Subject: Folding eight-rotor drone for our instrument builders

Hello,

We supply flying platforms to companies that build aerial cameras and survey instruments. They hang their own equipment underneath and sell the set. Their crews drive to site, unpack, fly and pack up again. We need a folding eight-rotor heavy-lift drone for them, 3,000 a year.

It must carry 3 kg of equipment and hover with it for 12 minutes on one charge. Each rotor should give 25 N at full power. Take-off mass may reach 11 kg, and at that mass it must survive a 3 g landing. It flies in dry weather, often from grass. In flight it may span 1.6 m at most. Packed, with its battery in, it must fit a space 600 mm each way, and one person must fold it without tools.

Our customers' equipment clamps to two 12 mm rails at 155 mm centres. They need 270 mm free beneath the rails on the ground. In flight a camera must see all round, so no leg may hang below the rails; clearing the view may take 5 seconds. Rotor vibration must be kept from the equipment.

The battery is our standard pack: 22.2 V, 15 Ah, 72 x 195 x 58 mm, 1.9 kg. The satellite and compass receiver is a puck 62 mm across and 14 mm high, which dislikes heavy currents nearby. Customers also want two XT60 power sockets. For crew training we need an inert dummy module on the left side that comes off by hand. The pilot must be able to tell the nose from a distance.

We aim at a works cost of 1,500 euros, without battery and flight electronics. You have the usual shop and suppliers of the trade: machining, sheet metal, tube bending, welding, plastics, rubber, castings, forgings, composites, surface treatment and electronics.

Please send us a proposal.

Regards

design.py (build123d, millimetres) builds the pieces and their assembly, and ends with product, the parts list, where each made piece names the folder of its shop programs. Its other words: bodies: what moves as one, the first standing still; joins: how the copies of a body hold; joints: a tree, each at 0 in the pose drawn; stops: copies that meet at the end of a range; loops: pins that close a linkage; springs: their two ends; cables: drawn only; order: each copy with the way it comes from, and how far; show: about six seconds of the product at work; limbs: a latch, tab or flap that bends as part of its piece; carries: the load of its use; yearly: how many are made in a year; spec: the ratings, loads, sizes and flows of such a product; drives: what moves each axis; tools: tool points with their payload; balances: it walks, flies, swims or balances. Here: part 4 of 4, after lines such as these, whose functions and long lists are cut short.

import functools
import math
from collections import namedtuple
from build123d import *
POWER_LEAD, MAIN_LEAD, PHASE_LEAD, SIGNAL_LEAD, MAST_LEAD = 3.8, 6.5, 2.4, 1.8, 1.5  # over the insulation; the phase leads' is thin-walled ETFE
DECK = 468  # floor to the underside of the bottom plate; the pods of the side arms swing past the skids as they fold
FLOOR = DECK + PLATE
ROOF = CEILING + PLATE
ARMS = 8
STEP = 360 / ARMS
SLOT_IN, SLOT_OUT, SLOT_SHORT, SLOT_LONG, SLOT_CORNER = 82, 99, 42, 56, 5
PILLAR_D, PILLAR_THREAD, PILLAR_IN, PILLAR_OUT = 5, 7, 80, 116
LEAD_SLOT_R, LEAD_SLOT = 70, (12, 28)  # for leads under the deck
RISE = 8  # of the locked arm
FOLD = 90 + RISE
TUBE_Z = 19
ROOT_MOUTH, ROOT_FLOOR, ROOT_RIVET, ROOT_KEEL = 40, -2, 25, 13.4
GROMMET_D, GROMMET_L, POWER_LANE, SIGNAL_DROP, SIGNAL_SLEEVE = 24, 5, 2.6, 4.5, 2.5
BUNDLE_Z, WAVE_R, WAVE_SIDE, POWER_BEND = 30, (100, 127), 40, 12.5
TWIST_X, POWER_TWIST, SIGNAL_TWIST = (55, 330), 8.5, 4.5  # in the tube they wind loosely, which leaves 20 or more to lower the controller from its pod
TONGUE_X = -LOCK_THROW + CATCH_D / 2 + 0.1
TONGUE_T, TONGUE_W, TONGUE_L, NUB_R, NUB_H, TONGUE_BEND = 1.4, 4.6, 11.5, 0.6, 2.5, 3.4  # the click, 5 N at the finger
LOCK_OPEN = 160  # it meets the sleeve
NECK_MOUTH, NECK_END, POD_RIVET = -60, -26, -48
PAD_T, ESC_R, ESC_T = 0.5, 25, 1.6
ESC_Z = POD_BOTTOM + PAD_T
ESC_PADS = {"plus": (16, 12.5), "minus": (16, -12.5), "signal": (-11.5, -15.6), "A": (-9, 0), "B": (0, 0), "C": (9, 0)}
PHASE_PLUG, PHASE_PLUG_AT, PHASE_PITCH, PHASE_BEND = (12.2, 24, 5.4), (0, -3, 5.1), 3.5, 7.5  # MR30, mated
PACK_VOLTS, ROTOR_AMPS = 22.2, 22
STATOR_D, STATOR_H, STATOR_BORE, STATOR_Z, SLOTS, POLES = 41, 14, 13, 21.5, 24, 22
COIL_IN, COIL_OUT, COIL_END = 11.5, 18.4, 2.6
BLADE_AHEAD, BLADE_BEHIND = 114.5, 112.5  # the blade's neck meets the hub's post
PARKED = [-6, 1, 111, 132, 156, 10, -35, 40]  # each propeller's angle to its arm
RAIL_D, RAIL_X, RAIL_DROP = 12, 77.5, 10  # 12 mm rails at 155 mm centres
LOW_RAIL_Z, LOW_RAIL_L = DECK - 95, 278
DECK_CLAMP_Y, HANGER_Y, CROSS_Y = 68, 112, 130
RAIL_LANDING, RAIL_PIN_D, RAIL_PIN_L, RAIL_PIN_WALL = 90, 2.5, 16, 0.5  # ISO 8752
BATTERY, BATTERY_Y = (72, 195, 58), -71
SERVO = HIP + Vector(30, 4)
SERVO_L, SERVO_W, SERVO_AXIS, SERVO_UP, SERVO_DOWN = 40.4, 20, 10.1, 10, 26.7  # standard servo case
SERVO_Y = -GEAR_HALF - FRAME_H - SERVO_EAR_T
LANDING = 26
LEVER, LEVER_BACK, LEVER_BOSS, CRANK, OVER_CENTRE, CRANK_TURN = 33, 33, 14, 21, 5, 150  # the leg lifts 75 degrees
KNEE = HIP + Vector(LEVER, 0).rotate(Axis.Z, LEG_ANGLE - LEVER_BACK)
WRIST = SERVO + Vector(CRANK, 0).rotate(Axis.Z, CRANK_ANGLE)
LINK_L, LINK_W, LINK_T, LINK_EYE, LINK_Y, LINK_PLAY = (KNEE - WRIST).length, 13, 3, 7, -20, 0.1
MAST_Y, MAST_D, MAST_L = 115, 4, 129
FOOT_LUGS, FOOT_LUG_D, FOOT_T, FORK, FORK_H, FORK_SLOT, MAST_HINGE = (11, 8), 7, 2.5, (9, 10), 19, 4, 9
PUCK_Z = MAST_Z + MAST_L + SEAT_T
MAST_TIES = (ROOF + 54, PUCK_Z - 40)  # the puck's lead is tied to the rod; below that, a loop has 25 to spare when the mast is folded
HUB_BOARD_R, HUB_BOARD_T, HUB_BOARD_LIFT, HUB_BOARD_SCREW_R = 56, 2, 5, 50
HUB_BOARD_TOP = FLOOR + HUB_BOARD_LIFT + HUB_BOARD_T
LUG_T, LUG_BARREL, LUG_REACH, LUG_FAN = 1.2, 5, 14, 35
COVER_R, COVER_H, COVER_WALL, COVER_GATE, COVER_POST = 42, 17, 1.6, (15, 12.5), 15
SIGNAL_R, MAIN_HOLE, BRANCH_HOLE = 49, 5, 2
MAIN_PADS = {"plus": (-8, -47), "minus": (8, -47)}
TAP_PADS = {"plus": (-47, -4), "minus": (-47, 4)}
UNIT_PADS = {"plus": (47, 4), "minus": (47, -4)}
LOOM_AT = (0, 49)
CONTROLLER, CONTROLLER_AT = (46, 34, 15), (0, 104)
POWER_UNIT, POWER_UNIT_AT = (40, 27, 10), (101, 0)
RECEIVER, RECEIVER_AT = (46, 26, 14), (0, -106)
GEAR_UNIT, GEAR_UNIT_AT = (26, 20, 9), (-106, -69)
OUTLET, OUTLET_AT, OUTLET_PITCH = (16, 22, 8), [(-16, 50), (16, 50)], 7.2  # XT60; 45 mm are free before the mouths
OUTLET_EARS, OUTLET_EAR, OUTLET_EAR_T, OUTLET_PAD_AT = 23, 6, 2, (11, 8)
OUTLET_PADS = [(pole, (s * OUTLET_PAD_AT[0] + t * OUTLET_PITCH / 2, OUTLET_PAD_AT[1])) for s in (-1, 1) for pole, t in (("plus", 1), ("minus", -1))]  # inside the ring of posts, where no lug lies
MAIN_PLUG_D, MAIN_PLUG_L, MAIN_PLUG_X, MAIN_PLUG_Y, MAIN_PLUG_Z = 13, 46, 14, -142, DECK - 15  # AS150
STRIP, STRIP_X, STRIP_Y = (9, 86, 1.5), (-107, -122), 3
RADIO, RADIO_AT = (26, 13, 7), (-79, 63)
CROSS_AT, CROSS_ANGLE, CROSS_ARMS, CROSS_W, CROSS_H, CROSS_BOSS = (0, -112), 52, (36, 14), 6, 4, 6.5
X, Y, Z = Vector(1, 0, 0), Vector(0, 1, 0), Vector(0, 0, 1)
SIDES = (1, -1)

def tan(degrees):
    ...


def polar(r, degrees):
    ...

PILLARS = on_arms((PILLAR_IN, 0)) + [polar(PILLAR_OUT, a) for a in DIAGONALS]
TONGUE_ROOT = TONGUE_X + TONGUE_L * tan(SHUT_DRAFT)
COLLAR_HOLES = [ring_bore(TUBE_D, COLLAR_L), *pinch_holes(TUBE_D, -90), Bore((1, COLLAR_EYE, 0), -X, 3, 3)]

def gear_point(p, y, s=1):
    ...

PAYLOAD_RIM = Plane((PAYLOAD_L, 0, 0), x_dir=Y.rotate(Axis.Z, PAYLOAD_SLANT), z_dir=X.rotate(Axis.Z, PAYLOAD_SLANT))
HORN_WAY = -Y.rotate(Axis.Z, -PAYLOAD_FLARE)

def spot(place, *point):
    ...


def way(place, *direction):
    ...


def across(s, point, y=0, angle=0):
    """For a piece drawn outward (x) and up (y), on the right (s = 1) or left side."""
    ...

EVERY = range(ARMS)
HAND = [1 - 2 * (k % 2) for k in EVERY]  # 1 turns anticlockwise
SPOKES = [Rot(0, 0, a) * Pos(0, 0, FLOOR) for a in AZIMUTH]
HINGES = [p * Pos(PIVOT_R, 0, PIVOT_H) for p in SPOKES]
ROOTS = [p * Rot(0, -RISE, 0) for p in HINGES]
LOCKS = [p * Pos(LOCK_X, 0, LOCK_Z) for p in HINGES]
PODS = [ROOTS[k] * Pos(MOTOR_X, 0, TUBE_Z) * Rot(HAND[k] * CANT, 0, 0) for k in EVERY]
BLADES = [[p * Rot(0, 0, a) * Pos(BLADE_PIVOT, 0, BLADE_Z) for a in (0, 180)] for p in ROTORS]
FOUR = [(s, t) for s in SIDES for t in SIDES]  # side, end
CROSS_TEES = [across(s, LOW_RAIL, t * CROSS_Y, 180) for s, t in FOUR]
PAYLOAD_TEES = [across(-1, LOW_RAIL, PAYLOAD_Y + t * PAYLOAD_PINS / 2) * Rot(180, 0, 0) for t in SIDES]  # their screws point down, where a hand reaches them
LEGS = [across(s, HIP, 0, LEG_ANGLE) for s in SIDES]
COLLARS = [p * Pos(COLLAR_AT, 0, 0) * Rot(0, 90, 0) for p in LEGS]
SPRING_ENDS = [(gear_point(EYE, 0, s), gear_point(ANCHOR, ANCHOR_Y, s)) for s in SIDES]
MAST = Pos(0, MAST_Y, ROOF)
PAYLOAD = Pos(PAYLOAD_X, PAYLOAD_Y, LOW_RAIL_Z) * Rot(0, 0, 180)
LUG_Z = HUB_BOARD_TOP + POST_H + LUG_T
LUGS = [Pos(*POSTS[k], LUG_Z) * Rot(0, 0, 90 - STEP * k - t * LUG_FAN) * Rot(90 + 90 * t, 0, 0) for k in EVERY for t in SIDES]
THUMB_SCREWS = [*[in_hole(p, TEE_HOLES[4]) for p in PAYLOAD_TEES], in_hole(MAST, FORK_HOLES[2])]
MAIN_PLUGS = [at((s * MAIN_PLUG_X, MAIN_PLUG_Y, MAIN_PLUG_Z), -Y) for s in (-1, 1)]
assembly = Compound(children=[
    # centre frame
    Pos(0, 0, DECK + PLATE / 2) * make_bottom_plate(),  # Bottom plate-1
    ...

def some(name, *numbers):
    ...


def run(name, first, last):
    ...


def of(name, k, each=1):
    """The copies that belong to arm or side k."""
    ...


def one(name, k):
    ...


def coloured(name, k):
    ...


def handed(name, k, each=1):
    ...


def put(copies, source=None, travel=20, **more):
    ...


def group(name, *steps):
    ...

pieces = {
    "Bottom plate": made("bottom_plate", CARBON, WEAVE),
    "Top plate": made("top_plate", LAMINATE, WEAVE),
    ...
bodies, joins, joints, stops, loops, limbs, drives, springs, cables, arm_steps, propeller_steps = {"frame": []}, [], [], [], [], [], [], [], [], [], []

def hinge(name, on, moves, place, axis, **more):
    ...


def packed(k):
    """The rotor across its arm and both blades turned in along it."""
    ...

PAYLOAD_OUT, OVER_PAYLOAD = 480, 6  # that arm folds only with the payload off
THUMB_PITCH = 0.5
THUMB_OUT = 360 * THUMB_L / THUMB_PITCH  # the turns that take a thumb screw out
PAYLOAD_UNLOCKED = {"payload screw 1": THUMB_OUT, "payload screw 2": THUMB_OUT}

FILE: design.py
for k in EVERY:
    n, root_copy, pod_copy, cap_copy = k + 1, coloured("Arm root", k), coloured("Motor pod", k), coloured("Hub cap", k)
    (tube_copy,), blades, washers = handed("Arm tube", k), handed("Blade", k, 2), of("Blade washer", k, 4)
    base_copy, shaft_copy, bell_copy, lock_copy, catch_copy = (one(name, k) for name in ("Motor base", "Motor shaft", "Bell cap", "Arm lock", "Catch pin"))
    outers, inners, dampers, rivets = of("Bearing outer ring", k, 2), of("Bearing inner ring", k, 2), of("Motor damper", k, 4), of("Root rivet", k, 2)
    brakes, blade_springs, nut_washers = (of(name, k, 2) for name in ("Friction washer", "Blade spring washer", "Blade nut washer"))
    bodies[f"arm {n}"] = [root_copy, tube_copy, pod_copy, *rivets, *brakes, *outers, *dampers, *of("Damper sleeve", k, 4), *of("Sink screw", k, 4), *of("Motor screw", k, 4),
                          *[one(name, k) for name in ("Lock bush", "Lock screw", "Lead grommet", "Pod rivet", "Heat sink", "Thermal pad", "Speed controller board", "Phase plug", "Motor base", "Stator", "Windings")]]
    bodies[f"lock {n}"] = [lock_copy]
    bodies[f"rotor {n}"] = [shaft_copy, bell_copy, cap_copy, *inners, *washers, *blade_springs, *nut_washers, *of("Hub screw", k, 2), *of("Blade screw", k, 2), *of("Blade nut", k, 2),
                            *[one(name, k) for name in ("Magnet ring", "Wave washer", "Shaft clip", "Hub plate")]]
    joins += [[tube_copy, root_copy, "glue"], [tube_copy, pod_copy, "glue"], [catch_copy, one("Arm bracket", k), "press"], [one("Stator", k), base_copy, "glue"],
              [one("Magnet ring", k), bell_copy, "glue"], [shaft_copy, bell_copy, "press"], [one("Thermal pad", k), one("Heat sink", k), "glue"],
              [one("Thermal pad", k), one("Speed controller board", k), "glue"], *[[ring_copy, base_copy, "press"] for ring_copy in outers]]
    joins += [[ring_copy, shaft_copy, "press"] for ring_copy in inners]  # a push fit that the clip holds, so that the bell comes off
    joins += [[copy, root_copy, "glue"] for copy in brakes]
    joins += [[one("Phase plug", k), pod_copy, "snap"], [one("Lead grommet", k), tube_copy, "press"], [one("Lead tie", k), one("Pillar", k), "tie"]]
    clear = {**PAYLOAD_UNLOCKED, "payload": PAYLOAD_OUT} if k == OVER_PAYLOAD else {}
    hinge(f"fold {n}", "frame", f"arm {n}", HINGES[k], (0, 1, 0), range=[0, FOLD], holds_by=[lock_copy, catch_copy], after={**clear, f"click {n}": TONGUE_BEND, f"lock {n}": 90, **packed(k)})
    hinge(f"lock {n}", f"arm {n}", f"lock {n}", LOCKS[k], (0, 0, 1), range=[0, LOCK_OPEN], holds_by=[lock_copy, catch_copy], after={f"click {n}": TONGUE_BEND})
    hinge(f"rotor {n}", f"arm {n}", f"rotor {n}", PODS[k], (0, 0, 1))
    limbs.append({"name": f"click {n}", "of": lock_copy, "box": [[TONGUE_X - NUB_R - 0.1, -TONGUE_W / 2 - 0.1, -0.1], [TONGUE_ROOT + TONGUE_T + 0.2, TONGUE_W / 2 + 0.1, TONGUE_L - 0.1]],
                  "at": spot(LOCKS[k], TONGUE_ROOT + TONGUE_T / 2, 0, TONGUE_L - 0.1), "axis": way(LOCKS[k], 0, -1, 0), "range": [0, TONGUE_BEND]})
    stops += [{"joint": f"fold {n}", "at": 0, "between": [root_copy, one("Arm bracket", k)]}, {"joint": f"fold {n}", "at": FOLD, "between": [root_copy, "Bottom plate-1"]}]
    for i, letter in enumerate("ab"):
        bodies[f"blade {n}{letter}"] = [blades[i]]
        hinge(f"blade {n}{letter}", f"rotor {n}", f"blade {n}{letter}", BLADES[k][i], (0, 0, 1), holds_by=[washers[i], blades[i]],
              range=[-BLADE_BEHIND, BLADE_AHEAD] if HAND[k] > 0 else [-BLADE_AHEAD, BLADE_BEHIND])
    # 400 rpm/V gives 0.024 N m/A: 0.3 N m at 13 A, 0.5 N m at 22 A, and 8,880 rpm at 22.2 V
    drives.append({"joint": f"rotor {n}", "by": [one("Stator", k), one("Magnet ring", k)], "rated": 0.3, "peak": 0.5, "speed": 8880 * 6, "brake": False})
    top, out, side = way(PODS[k], 0, 0, 1), way(ROOTS[k], 1, 0, 0), way(ROOTS[k], 0, 1, 0)
    arm_steps += [
        group(f"bell {n}", put(bell_copy), put(shaft_copy, -top, 16), put(one("Wave washer", k), -top, 28), put(one("Magnet ring", k), -top, 28)),
        # a tubular anvil backs the upper bearing's inner ring through the empty lower seat while the shaft goes in;
        # a flat punch then drives both rings of the lower bearing home, with the base and the shaft's top end supported
        group(f"motor {n}", put(base_copy), put([outers[1], inners[1]], top, 8), put([one("Stator", k), one("Windings", k)], top, 20), put(f"@bell {n}", top, 32),
              put([outers[0], inners[0]], -top, 10), put(one("Shaft clip", k), -out, 8), put(dampers, top, 8), put(of("Damper sleeve", k, 4), -top, 8)),
        group(f"controller {n}", put(one("Heat sink", k)), put(one("Thermal pad", k), top, 5), put(one("Speed controller board", k), top, 5)),
        group(f"arm {n}", put(tube_copy), put(one("Lead grommet", k), -out, 10), put(root_copy, -out, 48), put(pod_copy, out, 32), put(rivets[0], side, 10), put(rivets[1], -side, 10), put(one("Pod rivet", k), top, 10),
              put(brakes[0], side, 6), put(brakes[1], -side, 6), put(f"@motor {n}", top, 10), put(of("Motor screw", k, 4), top, 16),
              # the motor's plug hangs through the vent; it is mated and snapped into its seat while the pod is open, with the controller hanging beside it
              put(one("Phase plug", k), -top, 25), put(f"@controller {n}", -top, 12), put(of("Sink screw", k, 4), -top, 12)),
        put(f"@arm {n}", out, 30), put(one("Pivot nut", k), -side, 10), put(one("Pivot screw", k), side, 40)]
    propeller_steps += [
        # built upside down: the screws' shoulders stand in the cap and locate each layer
        group(f"propeller {n}", put(cap_copy), put(of("Blade screw", k, 2), top, 20), put(washers[2:], -top, 16), put(blades, -top, 16), put(washers[:2], -top, 12),
              put(blade_springs, -top, 12), put(one("Hub plate", k), -top, 12), put(nut_washers, -top, 8), put(of("Blade nut", k, 2), -top, 8)),
        put(f"@propeller {n}", top, 12), put(of("Hub screw", k, 2), top, 22)]

gear_steps, leg_steps = [], []
for k, s in enumerate(SIDES):
    name, leg = ("right", "left")[k], LEGS[k]
    socket_copy, tube_copy, tee_copy, skid_copy, collar_copy, rail_copy = (one(piece, k) for piece in ("Leg socket", "Leg tube", "Skid tee", "Skid tube", "Spring collar", "Top rail"))
    buffers, cheek_screws, frame_copy = of("Skid buffer", k, 2), of("Cheek screw", k, 4), f"{name.title()} servo frame-1"
    axle_washers, axle_screws = of("Axle washer", k, 2), of("Axle screw", k, 2)
    bodies[f"{name} leg"] = [socket_copy, tube_copy, tee_copy, skid_copy, collar_copy, *buffers,
                             *[one(piece, k) for piece in ("Leg screw", "Leg nut", "Collar screw", "Leg rivet", "Skid screw", "Lever pin", "Lever washer", "Lever nut")]]
    bodies[f"{name} crank"] = [one(piece, k) for piece in ("Servo output", "Servo crank", "Crank screw", "Crank pin", "Link bush")]
    bodies[f"{name} link"] = [one("Gear link", k)]
    joins += [[tube_copy, tee_copy, "glue"], [skid_copy, tee_copy, "clamp"], [collar_copy, tube_copy, "clamp"], *[[b, skid_copy, "press"] for b in buffers]]
    hinge(f"{name} retract", "frame", f"{name} crank", across(s, SERVO, LINK_Y), (0, 0, 1), range=[0, CRANK_TURN])
    hinge(f"{name} link", f"{name} crank", f"{name} link", across(s, WRIST, LINK_Y), (0, 0, 1))
    hinge(f"{name} leg", "frame", f"{name} leg", leg, (0, 0, 1))
    stops.append({"joint": f"{name} retract", "at": 0, "between": [one("Servo crank", k), frame_copy]})
    loops.append({"between": [f"{name} link", f"{name} leg"], "at": gear_point(KNEE, LINK_Y, s), "axis": Y})
    drives.append({"joint": f"{name} retract", "by": [one("Servo", k), one("Servo output", k)], "rated": 0.7, "peak": 2, "speed": 40, "brake": False})
    springs.append({"copy": one("Leg spring", k), "from": [f"{name} leg", SPRING_ENDS[k][0]], "to": ["frame", SPRING_ENDS[k][1]]})
    along, outward = way(leg, 1, 0, 0), way(leg, 0, 1, 0)
    gear_steps += [
        group(f"{name} linkage", put(one("Servo crank", k)), put(one("Link bush", k), Y, 6), put(one("Gear link", k), Y, 6), put(one("Crank pin", k), Y, 10)),
        # the crank goes into its bearing first and centres the servo, whose screws are set last
        group(f"{name} servo", put(frame_copy), put(f"@{name} linkage", Y, 28), put([one("Servo", k), one("Servo output", k)], -Y, 24),
              put(one("Crank screw", k), Y, 30), put(of("Servo screw", k, 4), -Y, 14)),
        group(f"{name} cheek", put(one("Gear cheek", k)), put(one("Spring post", k), -Y, 5), put(one("Post screw", k), Y, 8)),
        group(f"{name} hip", put(socket_copy), put(one("Leg axle", k), Y, 92)),
        group(f"{name} gear", put(one("Gear base", k)), put(f"@{name} servo", -Y, 30), put(cheek_screws[2:], -Y, 10), put(f"@{name} hip", Y, 92),
              put(one("Lever pin", k), Y, 54), put(one("Lever washer", k), -Y, 12), put(one("Lever nut", k), -Y, 12), put(f"@{name} cheek", Y, 20), put(cheek_screws[:2], Y, 10),
              *[put(copies[i], Y * t, 14) for i, t in enumerate(SIDES) for copies in (axle_washers, axle_screws)], put(rail_copy, Y, 170),
              *[put(one("Rail clamp", 2 * k + i), Y * t, 65) for i, t in enumerate(SIDES)])]
    leg_steps += [
        group(f"{name} leg", put(tube_copy), put(tee_copy, along, 35), put(one("Leg rivet", k), outward, 10), put(collar_copy, -along, 150),
              put(one("Collar screw", k), -way(COLLARS[k], *COLLAR_HOLES[1].along), 12), put(skid_copy, Y, 255), put(one("Skid screw", k), along, 12), put(buffers[0], Y, 28), put(buffers[1], -Y, 28)),
        put(f"@{name} leg", along, 40), put(one("Leg screw", k), outward, 38), put(one("Leg nut", k), -outward, 8), put(one("Leg spring", k), in_place="opened")]  # it is stretched and hooked on

hanger_steps = []
for i in range(2):
    ends = (i, i + 2)  # right and left at this end
    hanger_steps += [group(f"hangers {i + 1}", put(one("Cross tube", i)), *[put(one("Hanger", e), X * s, 20) for e, s in zip(ends, SIDES)])]
    joins += [[one("Cross tube", i), one("Hanger", e), "glue"] for e in ends]
for e, (s, t) in enumerate(FOUR):
    joins += [[one("Hanger", e), one("Top rail", e // 2), "clamp"], [one("Rail clamp", e), one("Top rail", e // 2), "clamp"], [one("Rail plug", e), one("Top rail", e // 2), "press"],
              *[[copy, one("Payload rail", e // 2), "clamp"] for copy in (one("Rail clamp", e + 4), one("Rail clamp", e + 8), one("Rail tee", e))],
              [one("Rail plug", e + 4), one("Payload rail", e // 2), "press"]]
    joins += [[one("Rail pin", n), copy, "press"] for n, held in ((e, one("Rail clamp", e + 4)), (e + 4, one("Rail tee", e))) for copy in (held, one("Payload rail", e // 2))]
joins += [[one("Tee insert", e), one("Rail tee", e), "press"] for e in range(6)]  # melted in
tee_steps = [group(f"tee {e + 1}", put(one("Rail tee", e)), put(one("Tee insert", e), way(p, 0, 1, 0), 7)) for e, p in enumerate(CROSS_TEES + PAYLOAD_TEES)]
rail_steps = [
    *tee_steps,
    *[group(f"rail {k + 1}", put(one("Payload rail", k)), *[put(copy, -Y, 110) for copy in reversed(of("Rail clamp", k + 4, 2))],
            *[put(copy, Y, 115) for copy in (("@tee 6", "@tee 5") if s < 0 else ())], *[put(one("Rail clamp", 4 + 2 * k + i), Y * t, 40) for i, t in enumerate(SIDES)],
            put(of("Rail pin", k, 2), Z, 20)) for k, s in enumerate(SIDES)],
    *[group(f"cross bar {i + 1}", put(one("Cross tube", i + 2)), *[put(f"@tee {e + 1}", X * s, 20) for e, s in zip((i, i + 2), SIDES)], put([one("Set screw", e) for e in (i, i + 2)], -Z, 10)) for i in range(2)],
    group("cradle", put("@rail 1"), put("@cross bar 1", Y, 22), put("@rail 2", -Y, 22), put("@cross bar 2", -Y, 22),
          put(some("Rail pin", 5, 6), X, 20), put(some("Rail pin", 7, 8), -X, 20), put(some("Tee screw", 1, 2), X, 12), put(some("Tee screw", 3, 4), -X, 12),
          put(some("Tee screw", 5, 6), X, 12), put(["Battery tray-1", *run("Damper top plate", 1, 4)], Z, 10), put(run("Clamp screw", 5, 12) + run("Clamp fixing screw", 5, 12), Z, 18),
          put(run("Rubber mount", 1, 8), -Z, 10), put(run("Mount washer", 9, 16), Z, 4), put(run("Mount screw", 9, 16), Z, 8)),
    put("@cradle", -Z, 40), put(run("Damper bottom plate", 1, 4), -Z, 10), put(run("Mount washer", 1, 8), -Z, 4), put(run("Stem screw", 1, 8) + run("Mount screw", 1, 8), -Z, 10),
    put(some("Rail plug", 1, 3, 5, 7), Y, 12), put(some("Rail plug", 2, 4, 6, 8), -Y, 12)]

bodies["mast"] = ["Mast socket-1", "Mast rod-1", "Puck seat-1", "Satellite receiver-1", *run("Mast tie", 1, 2)]
bodies["payload"] = ["Payload case-1", "Payload nose-1", "Payload horn-1", *run("Payload tube", 1, 2)]
hinge("mast", "frame", "mast", MAST * Pos(0, 0, MAST_HINGE), (-1, 0, 0), range=[0, 90], holds_by=["Thumb screw-3", "Mast socket-1"], after={"mast screw": THUMB_OUT})
for k, name in enumerate([*PAYLOAD_UNLOCKED, "mast screw"]):
    bodies[name] = [one("Thumb screw", k)]
    joints.append({"name": name, "type": "screw", "on": "frame", "moves": name, "at": THUMB_SCREWS[k].position, "axis": way(THUMB_SCREWS[k], 0, 0, 1), "pitch": THUMB_PITCH, "range": [0, THUMB_OUT], "comes_out": True})
joints.append({"name": "payload", "type": "slide", "on": "frame", "moves": "payload", "at": PAYLOAD.position, "axis": -X, "range": [0, PAYLOAD_OUT], "comes_out": True,
               "holds_by": ["Thumb screw-1", "Payload tube-2"], "after": PAYLOAD_UNLOCKED})  # it is free after 16 mm and then carried away
joins += [["Mast rod-1", "Mast socket-1", "glue"], ["Mast rod-1", "Puck seat-1", "glue"], *[[copy, "Mast rod-1", "tie"] for copy in run("Mast tie", 1, 2)],
          ["Payload nose-1", "Payload case-1", "weld"], ["Payload horn-1", "Payload case-1", "glue"], *[[copy, "Payload case-1", "glue"] for copy in run("Payload tube", 1, 2)],
          *[[copy, "Payload rail-2", "clamp"] for copy in some("Rail tee", 5, 6)], *[[copy, "Distribution board-1", "solder"] for copy in run("Terminal post", 1, ARMS)],
          ["Satellite receiver-1", "Puck seat-1", "glue"],  # this and the units below stand on adhesive foam tape
          *[[copy, "Bottom plate-1", "glue"] for copy in ("Flight controller-1", "Power unit-1", "Radio receiver-1", "Gear controller-1")],
          *[[copy, "Top plate-1", "glue"] for copy in ("Telemetry radio-1", *run("Strip aerial", 1, 2))],
          *[[copy, held, "tie"] for copy in run("Battery strap", 1, 2) for held in ("Battery-1", "Battery tray-1")]]  # drawn tight and closed by hook and loop

# Supply and signals
# - Pack rail, 22.2 V, 68 A in hover and 180 A at peak: battery with its own fuse and protection, two AS150 plugs, 10 mm2 leads, distribution board. Pulling a plug cuts every drive;
#   the disarm command stops the motors, and so does a lost radio link on the ground or a speed controller's lost signal. There is no other stop.
# - Each rotor: a pair of terminal posts, two 2.5 mm2 leads through the arm, its speed controller (bridge for 40 A, limited to 22 A by its shunt), three 2 mm2 phase leads and a keyed plug;
#   22 A at peak. The controller finds the rotor's position from the windings, so there is no encoder or brake. Its signal lead has a plug at both ends: to a socket on the distribution board,
#   and one loom on to the flight controller.
# - 5 V, 3 A from the power unit, behind a 1.5 A resettable fuse: flight controller, and through that the radio receiver, satellite receiver and telemetry radio.
# - 6.8 V, 6 A from the gear controller, behind a 3 A resettable fuse: two servos, 2.6 A each at stall, commanded by the flight controller, which lifts the legs only in flight.
# - Two XT60 sockets on the pack rail, for accessories, each behind a 15 A fuse.
RED_WIRE, BLACK_WIRE, ORANGE_WIRE = "#c8202c rubber", "black rubber", "#e0701c rubber"
SOCKET_H, THIN_BEND = 6, 6


def cable(d, finish, *points):
    cables.append({"d": d, "finish": finish, "through": [[body, tuple(Vector(point)), tuple(Vector(heading).normalized())] for body, point, heading in points]})


def on(body, place, point, heading):
    return body, spot(place, *point), way(place, *heading)


def fixed(point, heading):
    return "frame", point, heading


def pair(d, apart, *points):
    """A red and a black core side by side; the lead's signal cores run with them."""
    for s, finish in zip(SIDES, (RED_WIRE, BLACK_WIRE)):
        cable(d, finish, *[(body, Vector(point) + Vector(apart).normalized() * s * (d / 2 + 0.05), heading) for body, point, heading in points])


def laid(body, place, radius, *path):
    """Straight from point to point, with every corner rounded to that radius."""
    path = [Vector(point) for point in path]
    runs = [(b - a).normalized() for a, b in zip(path, path[1:])]
    points = [(path[0], runs[0])]
    for corner, before, after in zip(path[1:], runs, runs[1:]):
        angle, axis = before.get_angle(after), Axis((0, 0, 0), before.cross(after))
        start, inward, steps = corner - before * radius * tan(angle / 2), before.rotate(axis, 90) * radius, math.ceil(angle / 25)
        points += [(start + inward - inward.rotate(axis, angle * n / steps), before.rotate(axis, angle * n / steps)) for n in range(steps + 1)]
    points.append((path[-1], runs[-1]))
    return [on(body, place, *point) for point, following in zip(points, points[1:] + [None]) if not following or (following[0] - point[0]).length > 0.01]


def to_root(k, d, high, side, drop):
    """A lead from its tie on the pillar, round the wave and through the grommet."""
    beside, out, grommet = (PILLAR_D + d) / 2, WAVE_R[1] + 0.8 * side, Vector(ROOT_FLOOR, side, TUBE_Z - drop)
    end = spot(SPOKES[k].inverse() * ROOTS[k], *grommet)
    wave = laid("frame", SPOKES[k], POWER_BEND, (PILLAR_IN, beside, high), (WAVE_R[0], beside, high), (WAVE_R[0], WAVE_SIDE, high), (out, WAVE_SIDE, high),
                (out, side, end.Z - (end.X - out) * tan(RISE)), end)
    return wave[:-1] + [on(f"arm {k + 1}", ROOTS[k], grommet + X * x, X) for x in (0, GROMMET_L)]


def twist(k, radius, start, turns):
    """A loose helix along the arm's tube, from that angle to its side."""
    steps, length = round(4 * turns), TWIST_X[1] - TWIST_X[0]
    arms = [(Y * radius).rotate(Axis.X, start + 90 * n) for n in range(steps + 1)]
    return [on(f"arm {k + 1}", ROOTS[k], Vector(TWIST_X[0] + length * n / steps, 0, TUBE_Z) + arm, X * length + X.cross(arm) * 2 * math.pi * turns) for n, arm in enumerate(arms)]


# the signal lead lies lowest in the bundle at the pillar, then the two supply leads
SIGNAL_Z, POWER_Z = BUNDLE_Z - 4, {1: BUNDLE_Z - 1, -1: BUNDLE_Z + 3}
for k in EVERY:
    arm, spoke, esc_top = f"arm {k + 1}", SPOKES[k], ESC_Z + ESC_T
    for t, lug_place in ((1, LUGS[2 * k]), (-1, LUGS[(2 * k + 3) % (2 * ARMS)])):
        pole = "plus" if (k + (t < 0)) % 2 == 0 else "minus"
        pad_x, pad_y = ESC_PADS[pole]
        lane = math.copysign(1, pad_y)
        cable(POWER_LEAD, RED_WIRE if pole == "plus" else BLACK_WIRE, on("frame", lug_place, (LUG_REACH, 0, LUG_BARREL / 2), (1, 0, 0)),
              on("frame", spoke, (COVER_R + 3, 4.6 * t, LUG_Z - FLOOR + 1.2 - t * LUG_BARREL / 2), (1, 0, 0.25)), *to_root(k, POWER_LEAD, POWER_Z[t], t * POWER_LANE, 0),
              *twist(k, POWER_TWIST, 90 - 90 * t, 2 if lane == t else 2.5),
              *laid(arm, PODS[k], POWER_BEND, (NECK_END - 4, POWER_LANE * lane, -1.5), (pad_x - 1.5, 5 * lane, -1.5), (pad_x, pad_y, esc_top)))
    socket_top = HUB_BOARD_TOP - FLOOR + SOCKET_H
    cable(SIGNAL_LEAD, ORANGE_WIRE, *laid("frame", spoke, THIN_BEND, (SIGNAL_R, 0, socket_top), (SIGNAL_R, 0, socket_top + THIN_BEND), (SIGNAL_R + 12, 0, socket_top + THIN_BEND)),
          *to_root(k, SIGNAL_LEAD, SIGNAL_Z, 0, SIGNAL_DROP), *twist(k, SIGNAL_TWIST, -90, 4.5),
          *laid(arm, PODS[k], THIN_BEND, (NECK_END - 4, 0, 4), (NECK_END + 4, 0, 4), (*ESC_PADS["signal"], 4), (*ESC_PADS["signal"], esc_top + SOCKET_H - 1)))
    (_, plug_y, plug_z), plug_half, run_z = PHASE_PLUG_AT, PHASE_PLUG[1] / 2, esc_top + 2.2
    turn_y, slant = plug_y - plug_half - PHASE_BEND, math.sqrt((2 * PHASE_BEND) ** 2 - (plug_z - run_z) ** 2)
    for phase, x in zip("ABC", (-PHASE_PITCH, 0, PHASE_PITCH)):  # the board's leads turn back in a slanted half circle, on which it drops out of the pod
        pad, corner = Vector(*ESC_PADS[phase], run_z), Vector(x + slant, plug_y - plug_half + 3 - x / 2, run_z)
        cable(PHASE_LEAD, BLACK_WIRE, *laid(arm, PODS[k], PHASE_BEND, (x, plug_y - plug_half, plug_z), (x, turn_y, plug_z), (x + slant, turn_y, run_z), corner,
                                            pad + (corner - pad).normalized() * 3.5, (*ESC_PADS[phase], esc_top)))
        rise_y = plug_y + plug_half + PHASE_BEND
        cable(PHASE_LEAD, BLACK_WIRE, *laid(arm, PODS[k], PHASE_BEND, (x, plug_y + plug_half, plug_z), (x, rise_y, plug_z), (x, rise_y, STATOR_Z - COIL_END)))

for s, pole, finish, plug_place in zip((-1, 1), ("plus", "minus"), (RED_WIRE, BLACK_WIRE), MAIN_PLUGS):
    x, y = MAIN_PADS[pole]
    back, tail = MAIN_PLUG_Y - MAIN_PLUG_L, BATTERY_Y - BATTERY[1] / 2
    cable(MAIN_LEAD, finish, fixed((x, y, FLOOR + HUB_BOARD_LIFT), -Z), fixed((s * 10, y - 24, DECK - 19), -Y), fixed((s * MAIN_PLUG_X, -HANGER_Y, DECK - 20.5), -Y), fixed(plug_place.position, -Y))
    cable(MAIN_LEAD, finish, on("frame", plug_place, (0, 0, MAIN_PLUG_L), (0, 0, 1)), fixed((s * MAIN_PLUG_X, back - 23, MAIN_PLUG_Z - 23), -Z),
          fixed((s * MAIN_PLUG_X, back, MAIN_PLUG_Z - 46), Y), fixed((s * MAIN_PLUG_X, tail, MAIN_PLUG_Z - 46), Y))
for pole, finish in (("plus", RED_WIRE), ("minus", BLACK_WIRE)):
    x, y = UNIT_PADS[pole]
    cable(1.8, finish, fixed((x, y, HUB_BOARD_TOP), Z), fixed((x + 9, y, HUB_BOARD_TOP + 8), X), fixed((POWER_UNIT_AT[0] - POWER_UNIT[0] / 2, y, FLOOR + 5), X))
    x, y = TAP_PADS[pole]
    cable(1.8, finish, fixed((x, y, HUB_BOARD_TOP), Z), fixed((x - 11, y - 8, HUB_BOARD_TOP + 8), (-1, -2, -0.5)), fixed((-59 - y / 3, -27, FLOOR + 7), -Y),
          fixed((*polar(LEAD_SLOT_R, 221 - y / 2), DECK + 1), -Z), fixed((-65, GEAR_UNIT_AT[1] + y / 2, DECK - 21), -X), fixed((-88, GEAR_UNIT_AT[1] + y / 2, DECK - 21), -X),
          fixed((GEAR_UNIT_AT[0] + 8, GEAR_UNIT_AT[1] + y / 2, DECK - GEAR_UNIT[2]), Z))
for pole, (x, y) in OUTLET_PADS:
    pin_x = x + math.copysign(OUTLET_AT[1][0] - OUTLET_PAD_AT[0], x)
    cable(2.4, RED_WIRE if pole == "plus" else BLACK_WIRE, fixed((x, y, FLOOR + HUB_BOARD_LIFT), -Z), fixed((x, y + 12, DECK - 7), Y), fixed((pin_x, OUTLET_AT[0][1] - OUTLET[1] / 2, DECK - OUTLET[2] / 2), Y))
front, lid, rear = CONTROLLER_AT[1] - CONTROLLER[1] / 2, FLOOR + CONTROLLER[2], RECEIVER_AT[1] + RECEIVER[1] / 2
cable(3.5, ORANGE_WIRE, fixed((*LOOM_AT, HUB_BOARD_TOP + SOCKET_H), Z), fixed((0, LOOM_AT[1] + 12, HUB_BOARD_TOP + SOCKET_H + 11), Y), fixed((0, front, FLOOR + 11), (0, 1, -0.4)))
under = lid + THIN_BEND  # the leads that cross the arms' pass under their waves
pair(1.5, (1, 1, 0), *laid("frame", Pos(), THIN_BEND, (*POWER_UNIT_AT, FLOOR + POWER_UNIT[2]), (*POWER_UNIT_AT, under), (*polar(102, STEP), under), (14, CONTROLLER_AT[1], under), (14, CONTROLLER_AT[1], lid)))

pair(1.3, X, fixed((-10, rear, FLOOR + 8), Y), fixed((-7, -55, FLOOR + 28), Y), fixed((-10, 55, FLOOR + 30), Y), fixed((-14, front, FLOOR + 11), (0, 1, -0.4)))
radio_end = Vector(*RADIO_AT, ROOF + 4) + Vector(polar(RADIO[0] / 2, STEP))
pair(1.3, (1, -1, 0), *laid("frame", Pos(), THIN_BEND, (-16, CONTROLLER_AT[1], lid), (-16, CONTROLLER_AT[1], under), (-57, 79, under), (-57, 79, radio_end.Z), radio_end))
for i, x in enumerate(STRIP_X):
    cable(1.1, BLACK_WIRE, fixed((RADIO_AT[0] - 7 - 3 * i, RADIO_AT[1] - 11 + 3 * i, ROOF + 2), (-1, -0.6, 0)), fixed((x, STRIP_Y + STRIP[1] / 2, ROOF + 0.8), -Y))
for s in SIDES:  # the receiver's two wire aerials, whose free ends lie in the cross
    arm_way = Y.rotate(Axis.Z, s * CROSS_ANGLE)
    tip = Vector(*CROSS_AT, ROOF + CROSS_H - 1.2) + arm_way * (CROSS_ARMS[0] - 2)
    cable(1.1, "#c8e664 rubber", fixed((-s * 12, RECEIVER_AT[1] + 8, FLOOR + RECEIVER[2]), Z), fixed((-s * 3, -SLOT_IN - 9, ROOF), Z), fixed((-s * 2, -SLOT_OUT - 1, ROOF + 9), -Y),
          fixed(tip - arm_way * 16 + Z * 1.5, arm_way - Z * 0.2), fixed(tip, arm_way))
slot_y, loop_y, rod_y, loop_top = SLOT_IN + 8, SLOT_IN - 18, MAST_Y - MAST_D / 2 - MAST_LEAD / 3, MAST_TIES[0] - 12
pair(MAST_LEAD, X, *laid("frame", Pos(), 10, (0, slot_y, lid), (0, slot_y, ROOF + 12), (0, loop_y, ROOF + 12), (0, loop_y, loop_top), (0, loop_y + 12, loop_top)),
     *[("mast", (0, rod_y, z), Z) for z in MAST_TIES], ("mast", (0, MAST_Y - 22, PUCK_Z), Z))
servo_end, lead_y, unit_x, unit_y = SERVO.X + SERVO_L - SERVO_AXIS, SERVO_Y - SERVO_DOWN + 5, *GEAR_UNIT_AT
pair(1.5, Y, fixed((-servo_end, lead_y, SERVO.Y), -X), fixed((-servo_end - 6, lead_y + 7, SERVO.Y + 11), Z), fixed((-servo_end + 7, unit_y, DECK - 9), X), fixed((unit_x - GEAR_UNIT[0] / 2, unit_y, DECK - 5), X))
pair(1.5, Y, fixed((servo_end, lead_y, SERVO.Y), X), fixed((servo_end + 6, lead_y + 7, SERVO.Y + 10), Z), fixed((servo_end - 10, unit_y + 4, DECK - 14), -X), fixed((RAIL_X - 10, unit_y + 7, DECK - 21), -X),
     fixed((0, -30, DECK - 14), -X), fixed((10 - RAIL_X, unit_y + 7, DECK - 21), -X), fixed((unit_x + 10, unit_y + 7, DECK - 19), -X), fixed((unit_x, unit_y + 7, DECK - GEAR_UNIT[2]), Z))
cable(SIGNAL_LEAD, ORANGE_WIRE, fixed((-20, front, FLOOR + 5), -Y), fixed((*polar(LEAD_SLOT_R, 130), DECK + 1), -Z), fixed((-50, 20, DECK - 10), -Y), fixed((-50, -55, DECK - 26), (-0.3, -1, 0)),
      fixed((-RAIL_X, unit_y - 5, DECK - 23), -X), fixed((unit_x + 10, unit_y - 6, DECK - 19), -X), fixed((unit_x, unit_y - 7, DECK - GEAR_UNIT[2]), Z))

order = [
    put("Bottom plate-1"), put(run("Arm bracket", 1, ARMS) + run("Pillar", 1, len(PILLARS)), Z, 10), put(run("Bracket screw", 1, 2 * ARMS) + run("Pillar screw", 1, len(PILLARS)), -Z, 10),
    group("board", put("Distribution board-1"), put([*run("Terminal post", 1, ARMS), "Cover post-1"], Z, 6), put("Cover post screw-1", -Z, 10)),
    put(["Gear controller-1", *run("Accessory socket", 1, 2)], -Z, 4), put(run("Socket screw", 1, 4), Z, 10), put(run("Socket nut", 1, 4), -Z, 8),
    put(run("Board spacer", 1, 4), Z, 8), put("@board", Z, 12), put(run("Board screw", 1, 4), Z, 16), put(run("Board nut", 1, 4), -Z, 8),
    *gear_steps, *hanger_steps,
    group("gear", put("@right gear"), put("@hangers 1", Y, 25), put("@left gear", -Y, 25), put("@hangers 2", -Y, 25), put(run("Hanger screw", 1, 4), Z, 12)),
    put("@gear", -Z, 20), put(run("Gear base screw", 1, 8), Z, 10), put(run("Clamp screw", 1, 4) + run("Clamp fixing screw", 1, 4), Z, 18), *leg_steps, *rail_steps,
    put(["Flight controller-1", "Power unit-1", "Radio receiver-1"], Z, 20), *arm_steps,
    put(some("Cable lug", *range(1, 2 * ARMS, 2)), Z, 8), put(some("Cable lug", *range(2, 2 * ARMS + 1, 2)), Z, 8), put(run("Terminal washer", 1, ARMS), Z, 5), put(run("Terminal screw", 1, ARMS), Z, 10),
    put("Terminal cover-1", Z, 20), put("Cover screw-1", Z, 12), put(run("Lead tie", 1, ARMS), in_place="tied"),
    group("mast", put("Mast rod-1"), put("Mast socket-1", -Z, 18), put("Puck seat-1", Z, 14), put("Satellite receiver-1", Z, 6), put(run("Mast tie", 1, 2), in_place="tied")),
    group("top", put("Top plate-1"), put(["Mast foot-1", "Aerial cross-1", "Telemetry radio-1", *run("Strip aerial", 1, 2)], Z, 8), put(run("Foot screw", 1, 4), Z, 10),
          put([*run("Foot nut", 1, 4), "Cross screw-1"], -Z, 8), put("@mast", Z, 18), put("Mast screw-1", X, 16), put("Mast nut-1", -X, 8), put("Thumb screw-3", X, 12)),
    put("@top", Z, 20), put(run("Bracket screw", 2 * ARMS + 1, 4 * ARMS) + run("Pillar screw", len(PILLARS) + 1, 2 * len(PILLARS)), Z, 10), put(run("Catch pin", 1, ARMS), Z, 14),
    put(run("Arm lock", 1, ARMS), Z, 10), put(run("Lock bush", 1, ARMS), Z, 14), put(run("Lock screw", 1, ARMS), Z, 20), *propeller_steps,
    put("Battery-1", -Y, 200), put(run("Battery strap", 1, 2), in_place="tied"), put(["Plus plug-1", "Minus plug-1"], -Y, 40),
    group("payload", put("Payload case-1"), put(run("Payload tube", 1, 2), X, 20), put("Payload horn-1", way(PAYLOAD, *HORN_WAY), 8), put("Payload nose-1", way(PAYLOAD, *PAYLOAD_RIM.z_dir), 10)),
    put("@payload", -X, 30), put(some("Thumb screw", 1, 2), -Z, 12),
]


def spun(turns):
    return {f"rotor {k + 1}": HAND[k] * 360 * turns for k in EVERY}


def every(joint, value, but=None):
    return {joint.format(k + 1): value for k in EVERY if k != but}


def legs(angle):
    return {"right retract": angle, "left retract": angle}


product = {
    "name": "Folding octocopter",
    "yearly": 3000,
    "pieces": pieces,
    "bodies": bodies,
    "joins": joins,
    "joints": joints,
    "stops": stops,
    "loops": loops,
    "limbs": limbs,
    "springs": springs,
    "drives": drives,
    "cables": cables,
    "order": order,
    "tools": [{"on": "Payload rail-1", "at": [0, 60, LOW_RAIL_Z], "payload_kg": 3}],
    "carries": [{"on": ["Payload rail-1", "Payload rail-2"], "newtons": 42}],
    "balances": True,
    "show": [{"move": spun(1), "seconds": 0.6}, {"move": {**spun(4), **legs(CRANK_TURN)}, "seconds": 1.4, "steady": True}, {"move": spun(5), "seconds": 0.5, "steady": True},
             {"move": {**spun(8), **legs(0)}, "seconds": 1.4, "steady": True}, {"move": {f"rotor {k + 1}": HAND[k] * 360 * 9 + 90 - PARKED[k] for k in EVERY}, "seconds": 0.6},
             {"move": {**every("blade {}a", 90), **every("blade {}b", -90), **every("click {}", TONGUE_BEND, OVER_PAYLOAD)}, "seconds": 0.6},
             {"move": {**every("lock {}", 90, OVER_PAYLOAD), "mast screw": THUMB_OUT}, "seconds": 0.6},
             {"move": {**every("fold {}", FOLD, OVER_PAYLOAD), **every("click {}", 0, OVER_PAYLOAD), "mast": 90}, "seconds": 1.2}],
    # airframe, flight electronics and payload 5,200 g, and pack 1,900 g, estimated piece by piece.
    "spec": {"grams": 7100, "volts": PACK_VOLTS, "watts": 1500, "run_hours": 0.2,
             # a rotor's full thrust, and a 3 g landing at 11 kg
             "loads": [{"on": "Motor base-2", "newtons": 25, "way": way(PODS[1], 0, 0, 1)}, {"joint": "right leg", "newton_metres": LANDING},
                       {"on": "Payload rail-1", "newtons": RAIL_LANDING, "way": -Z}]},
}
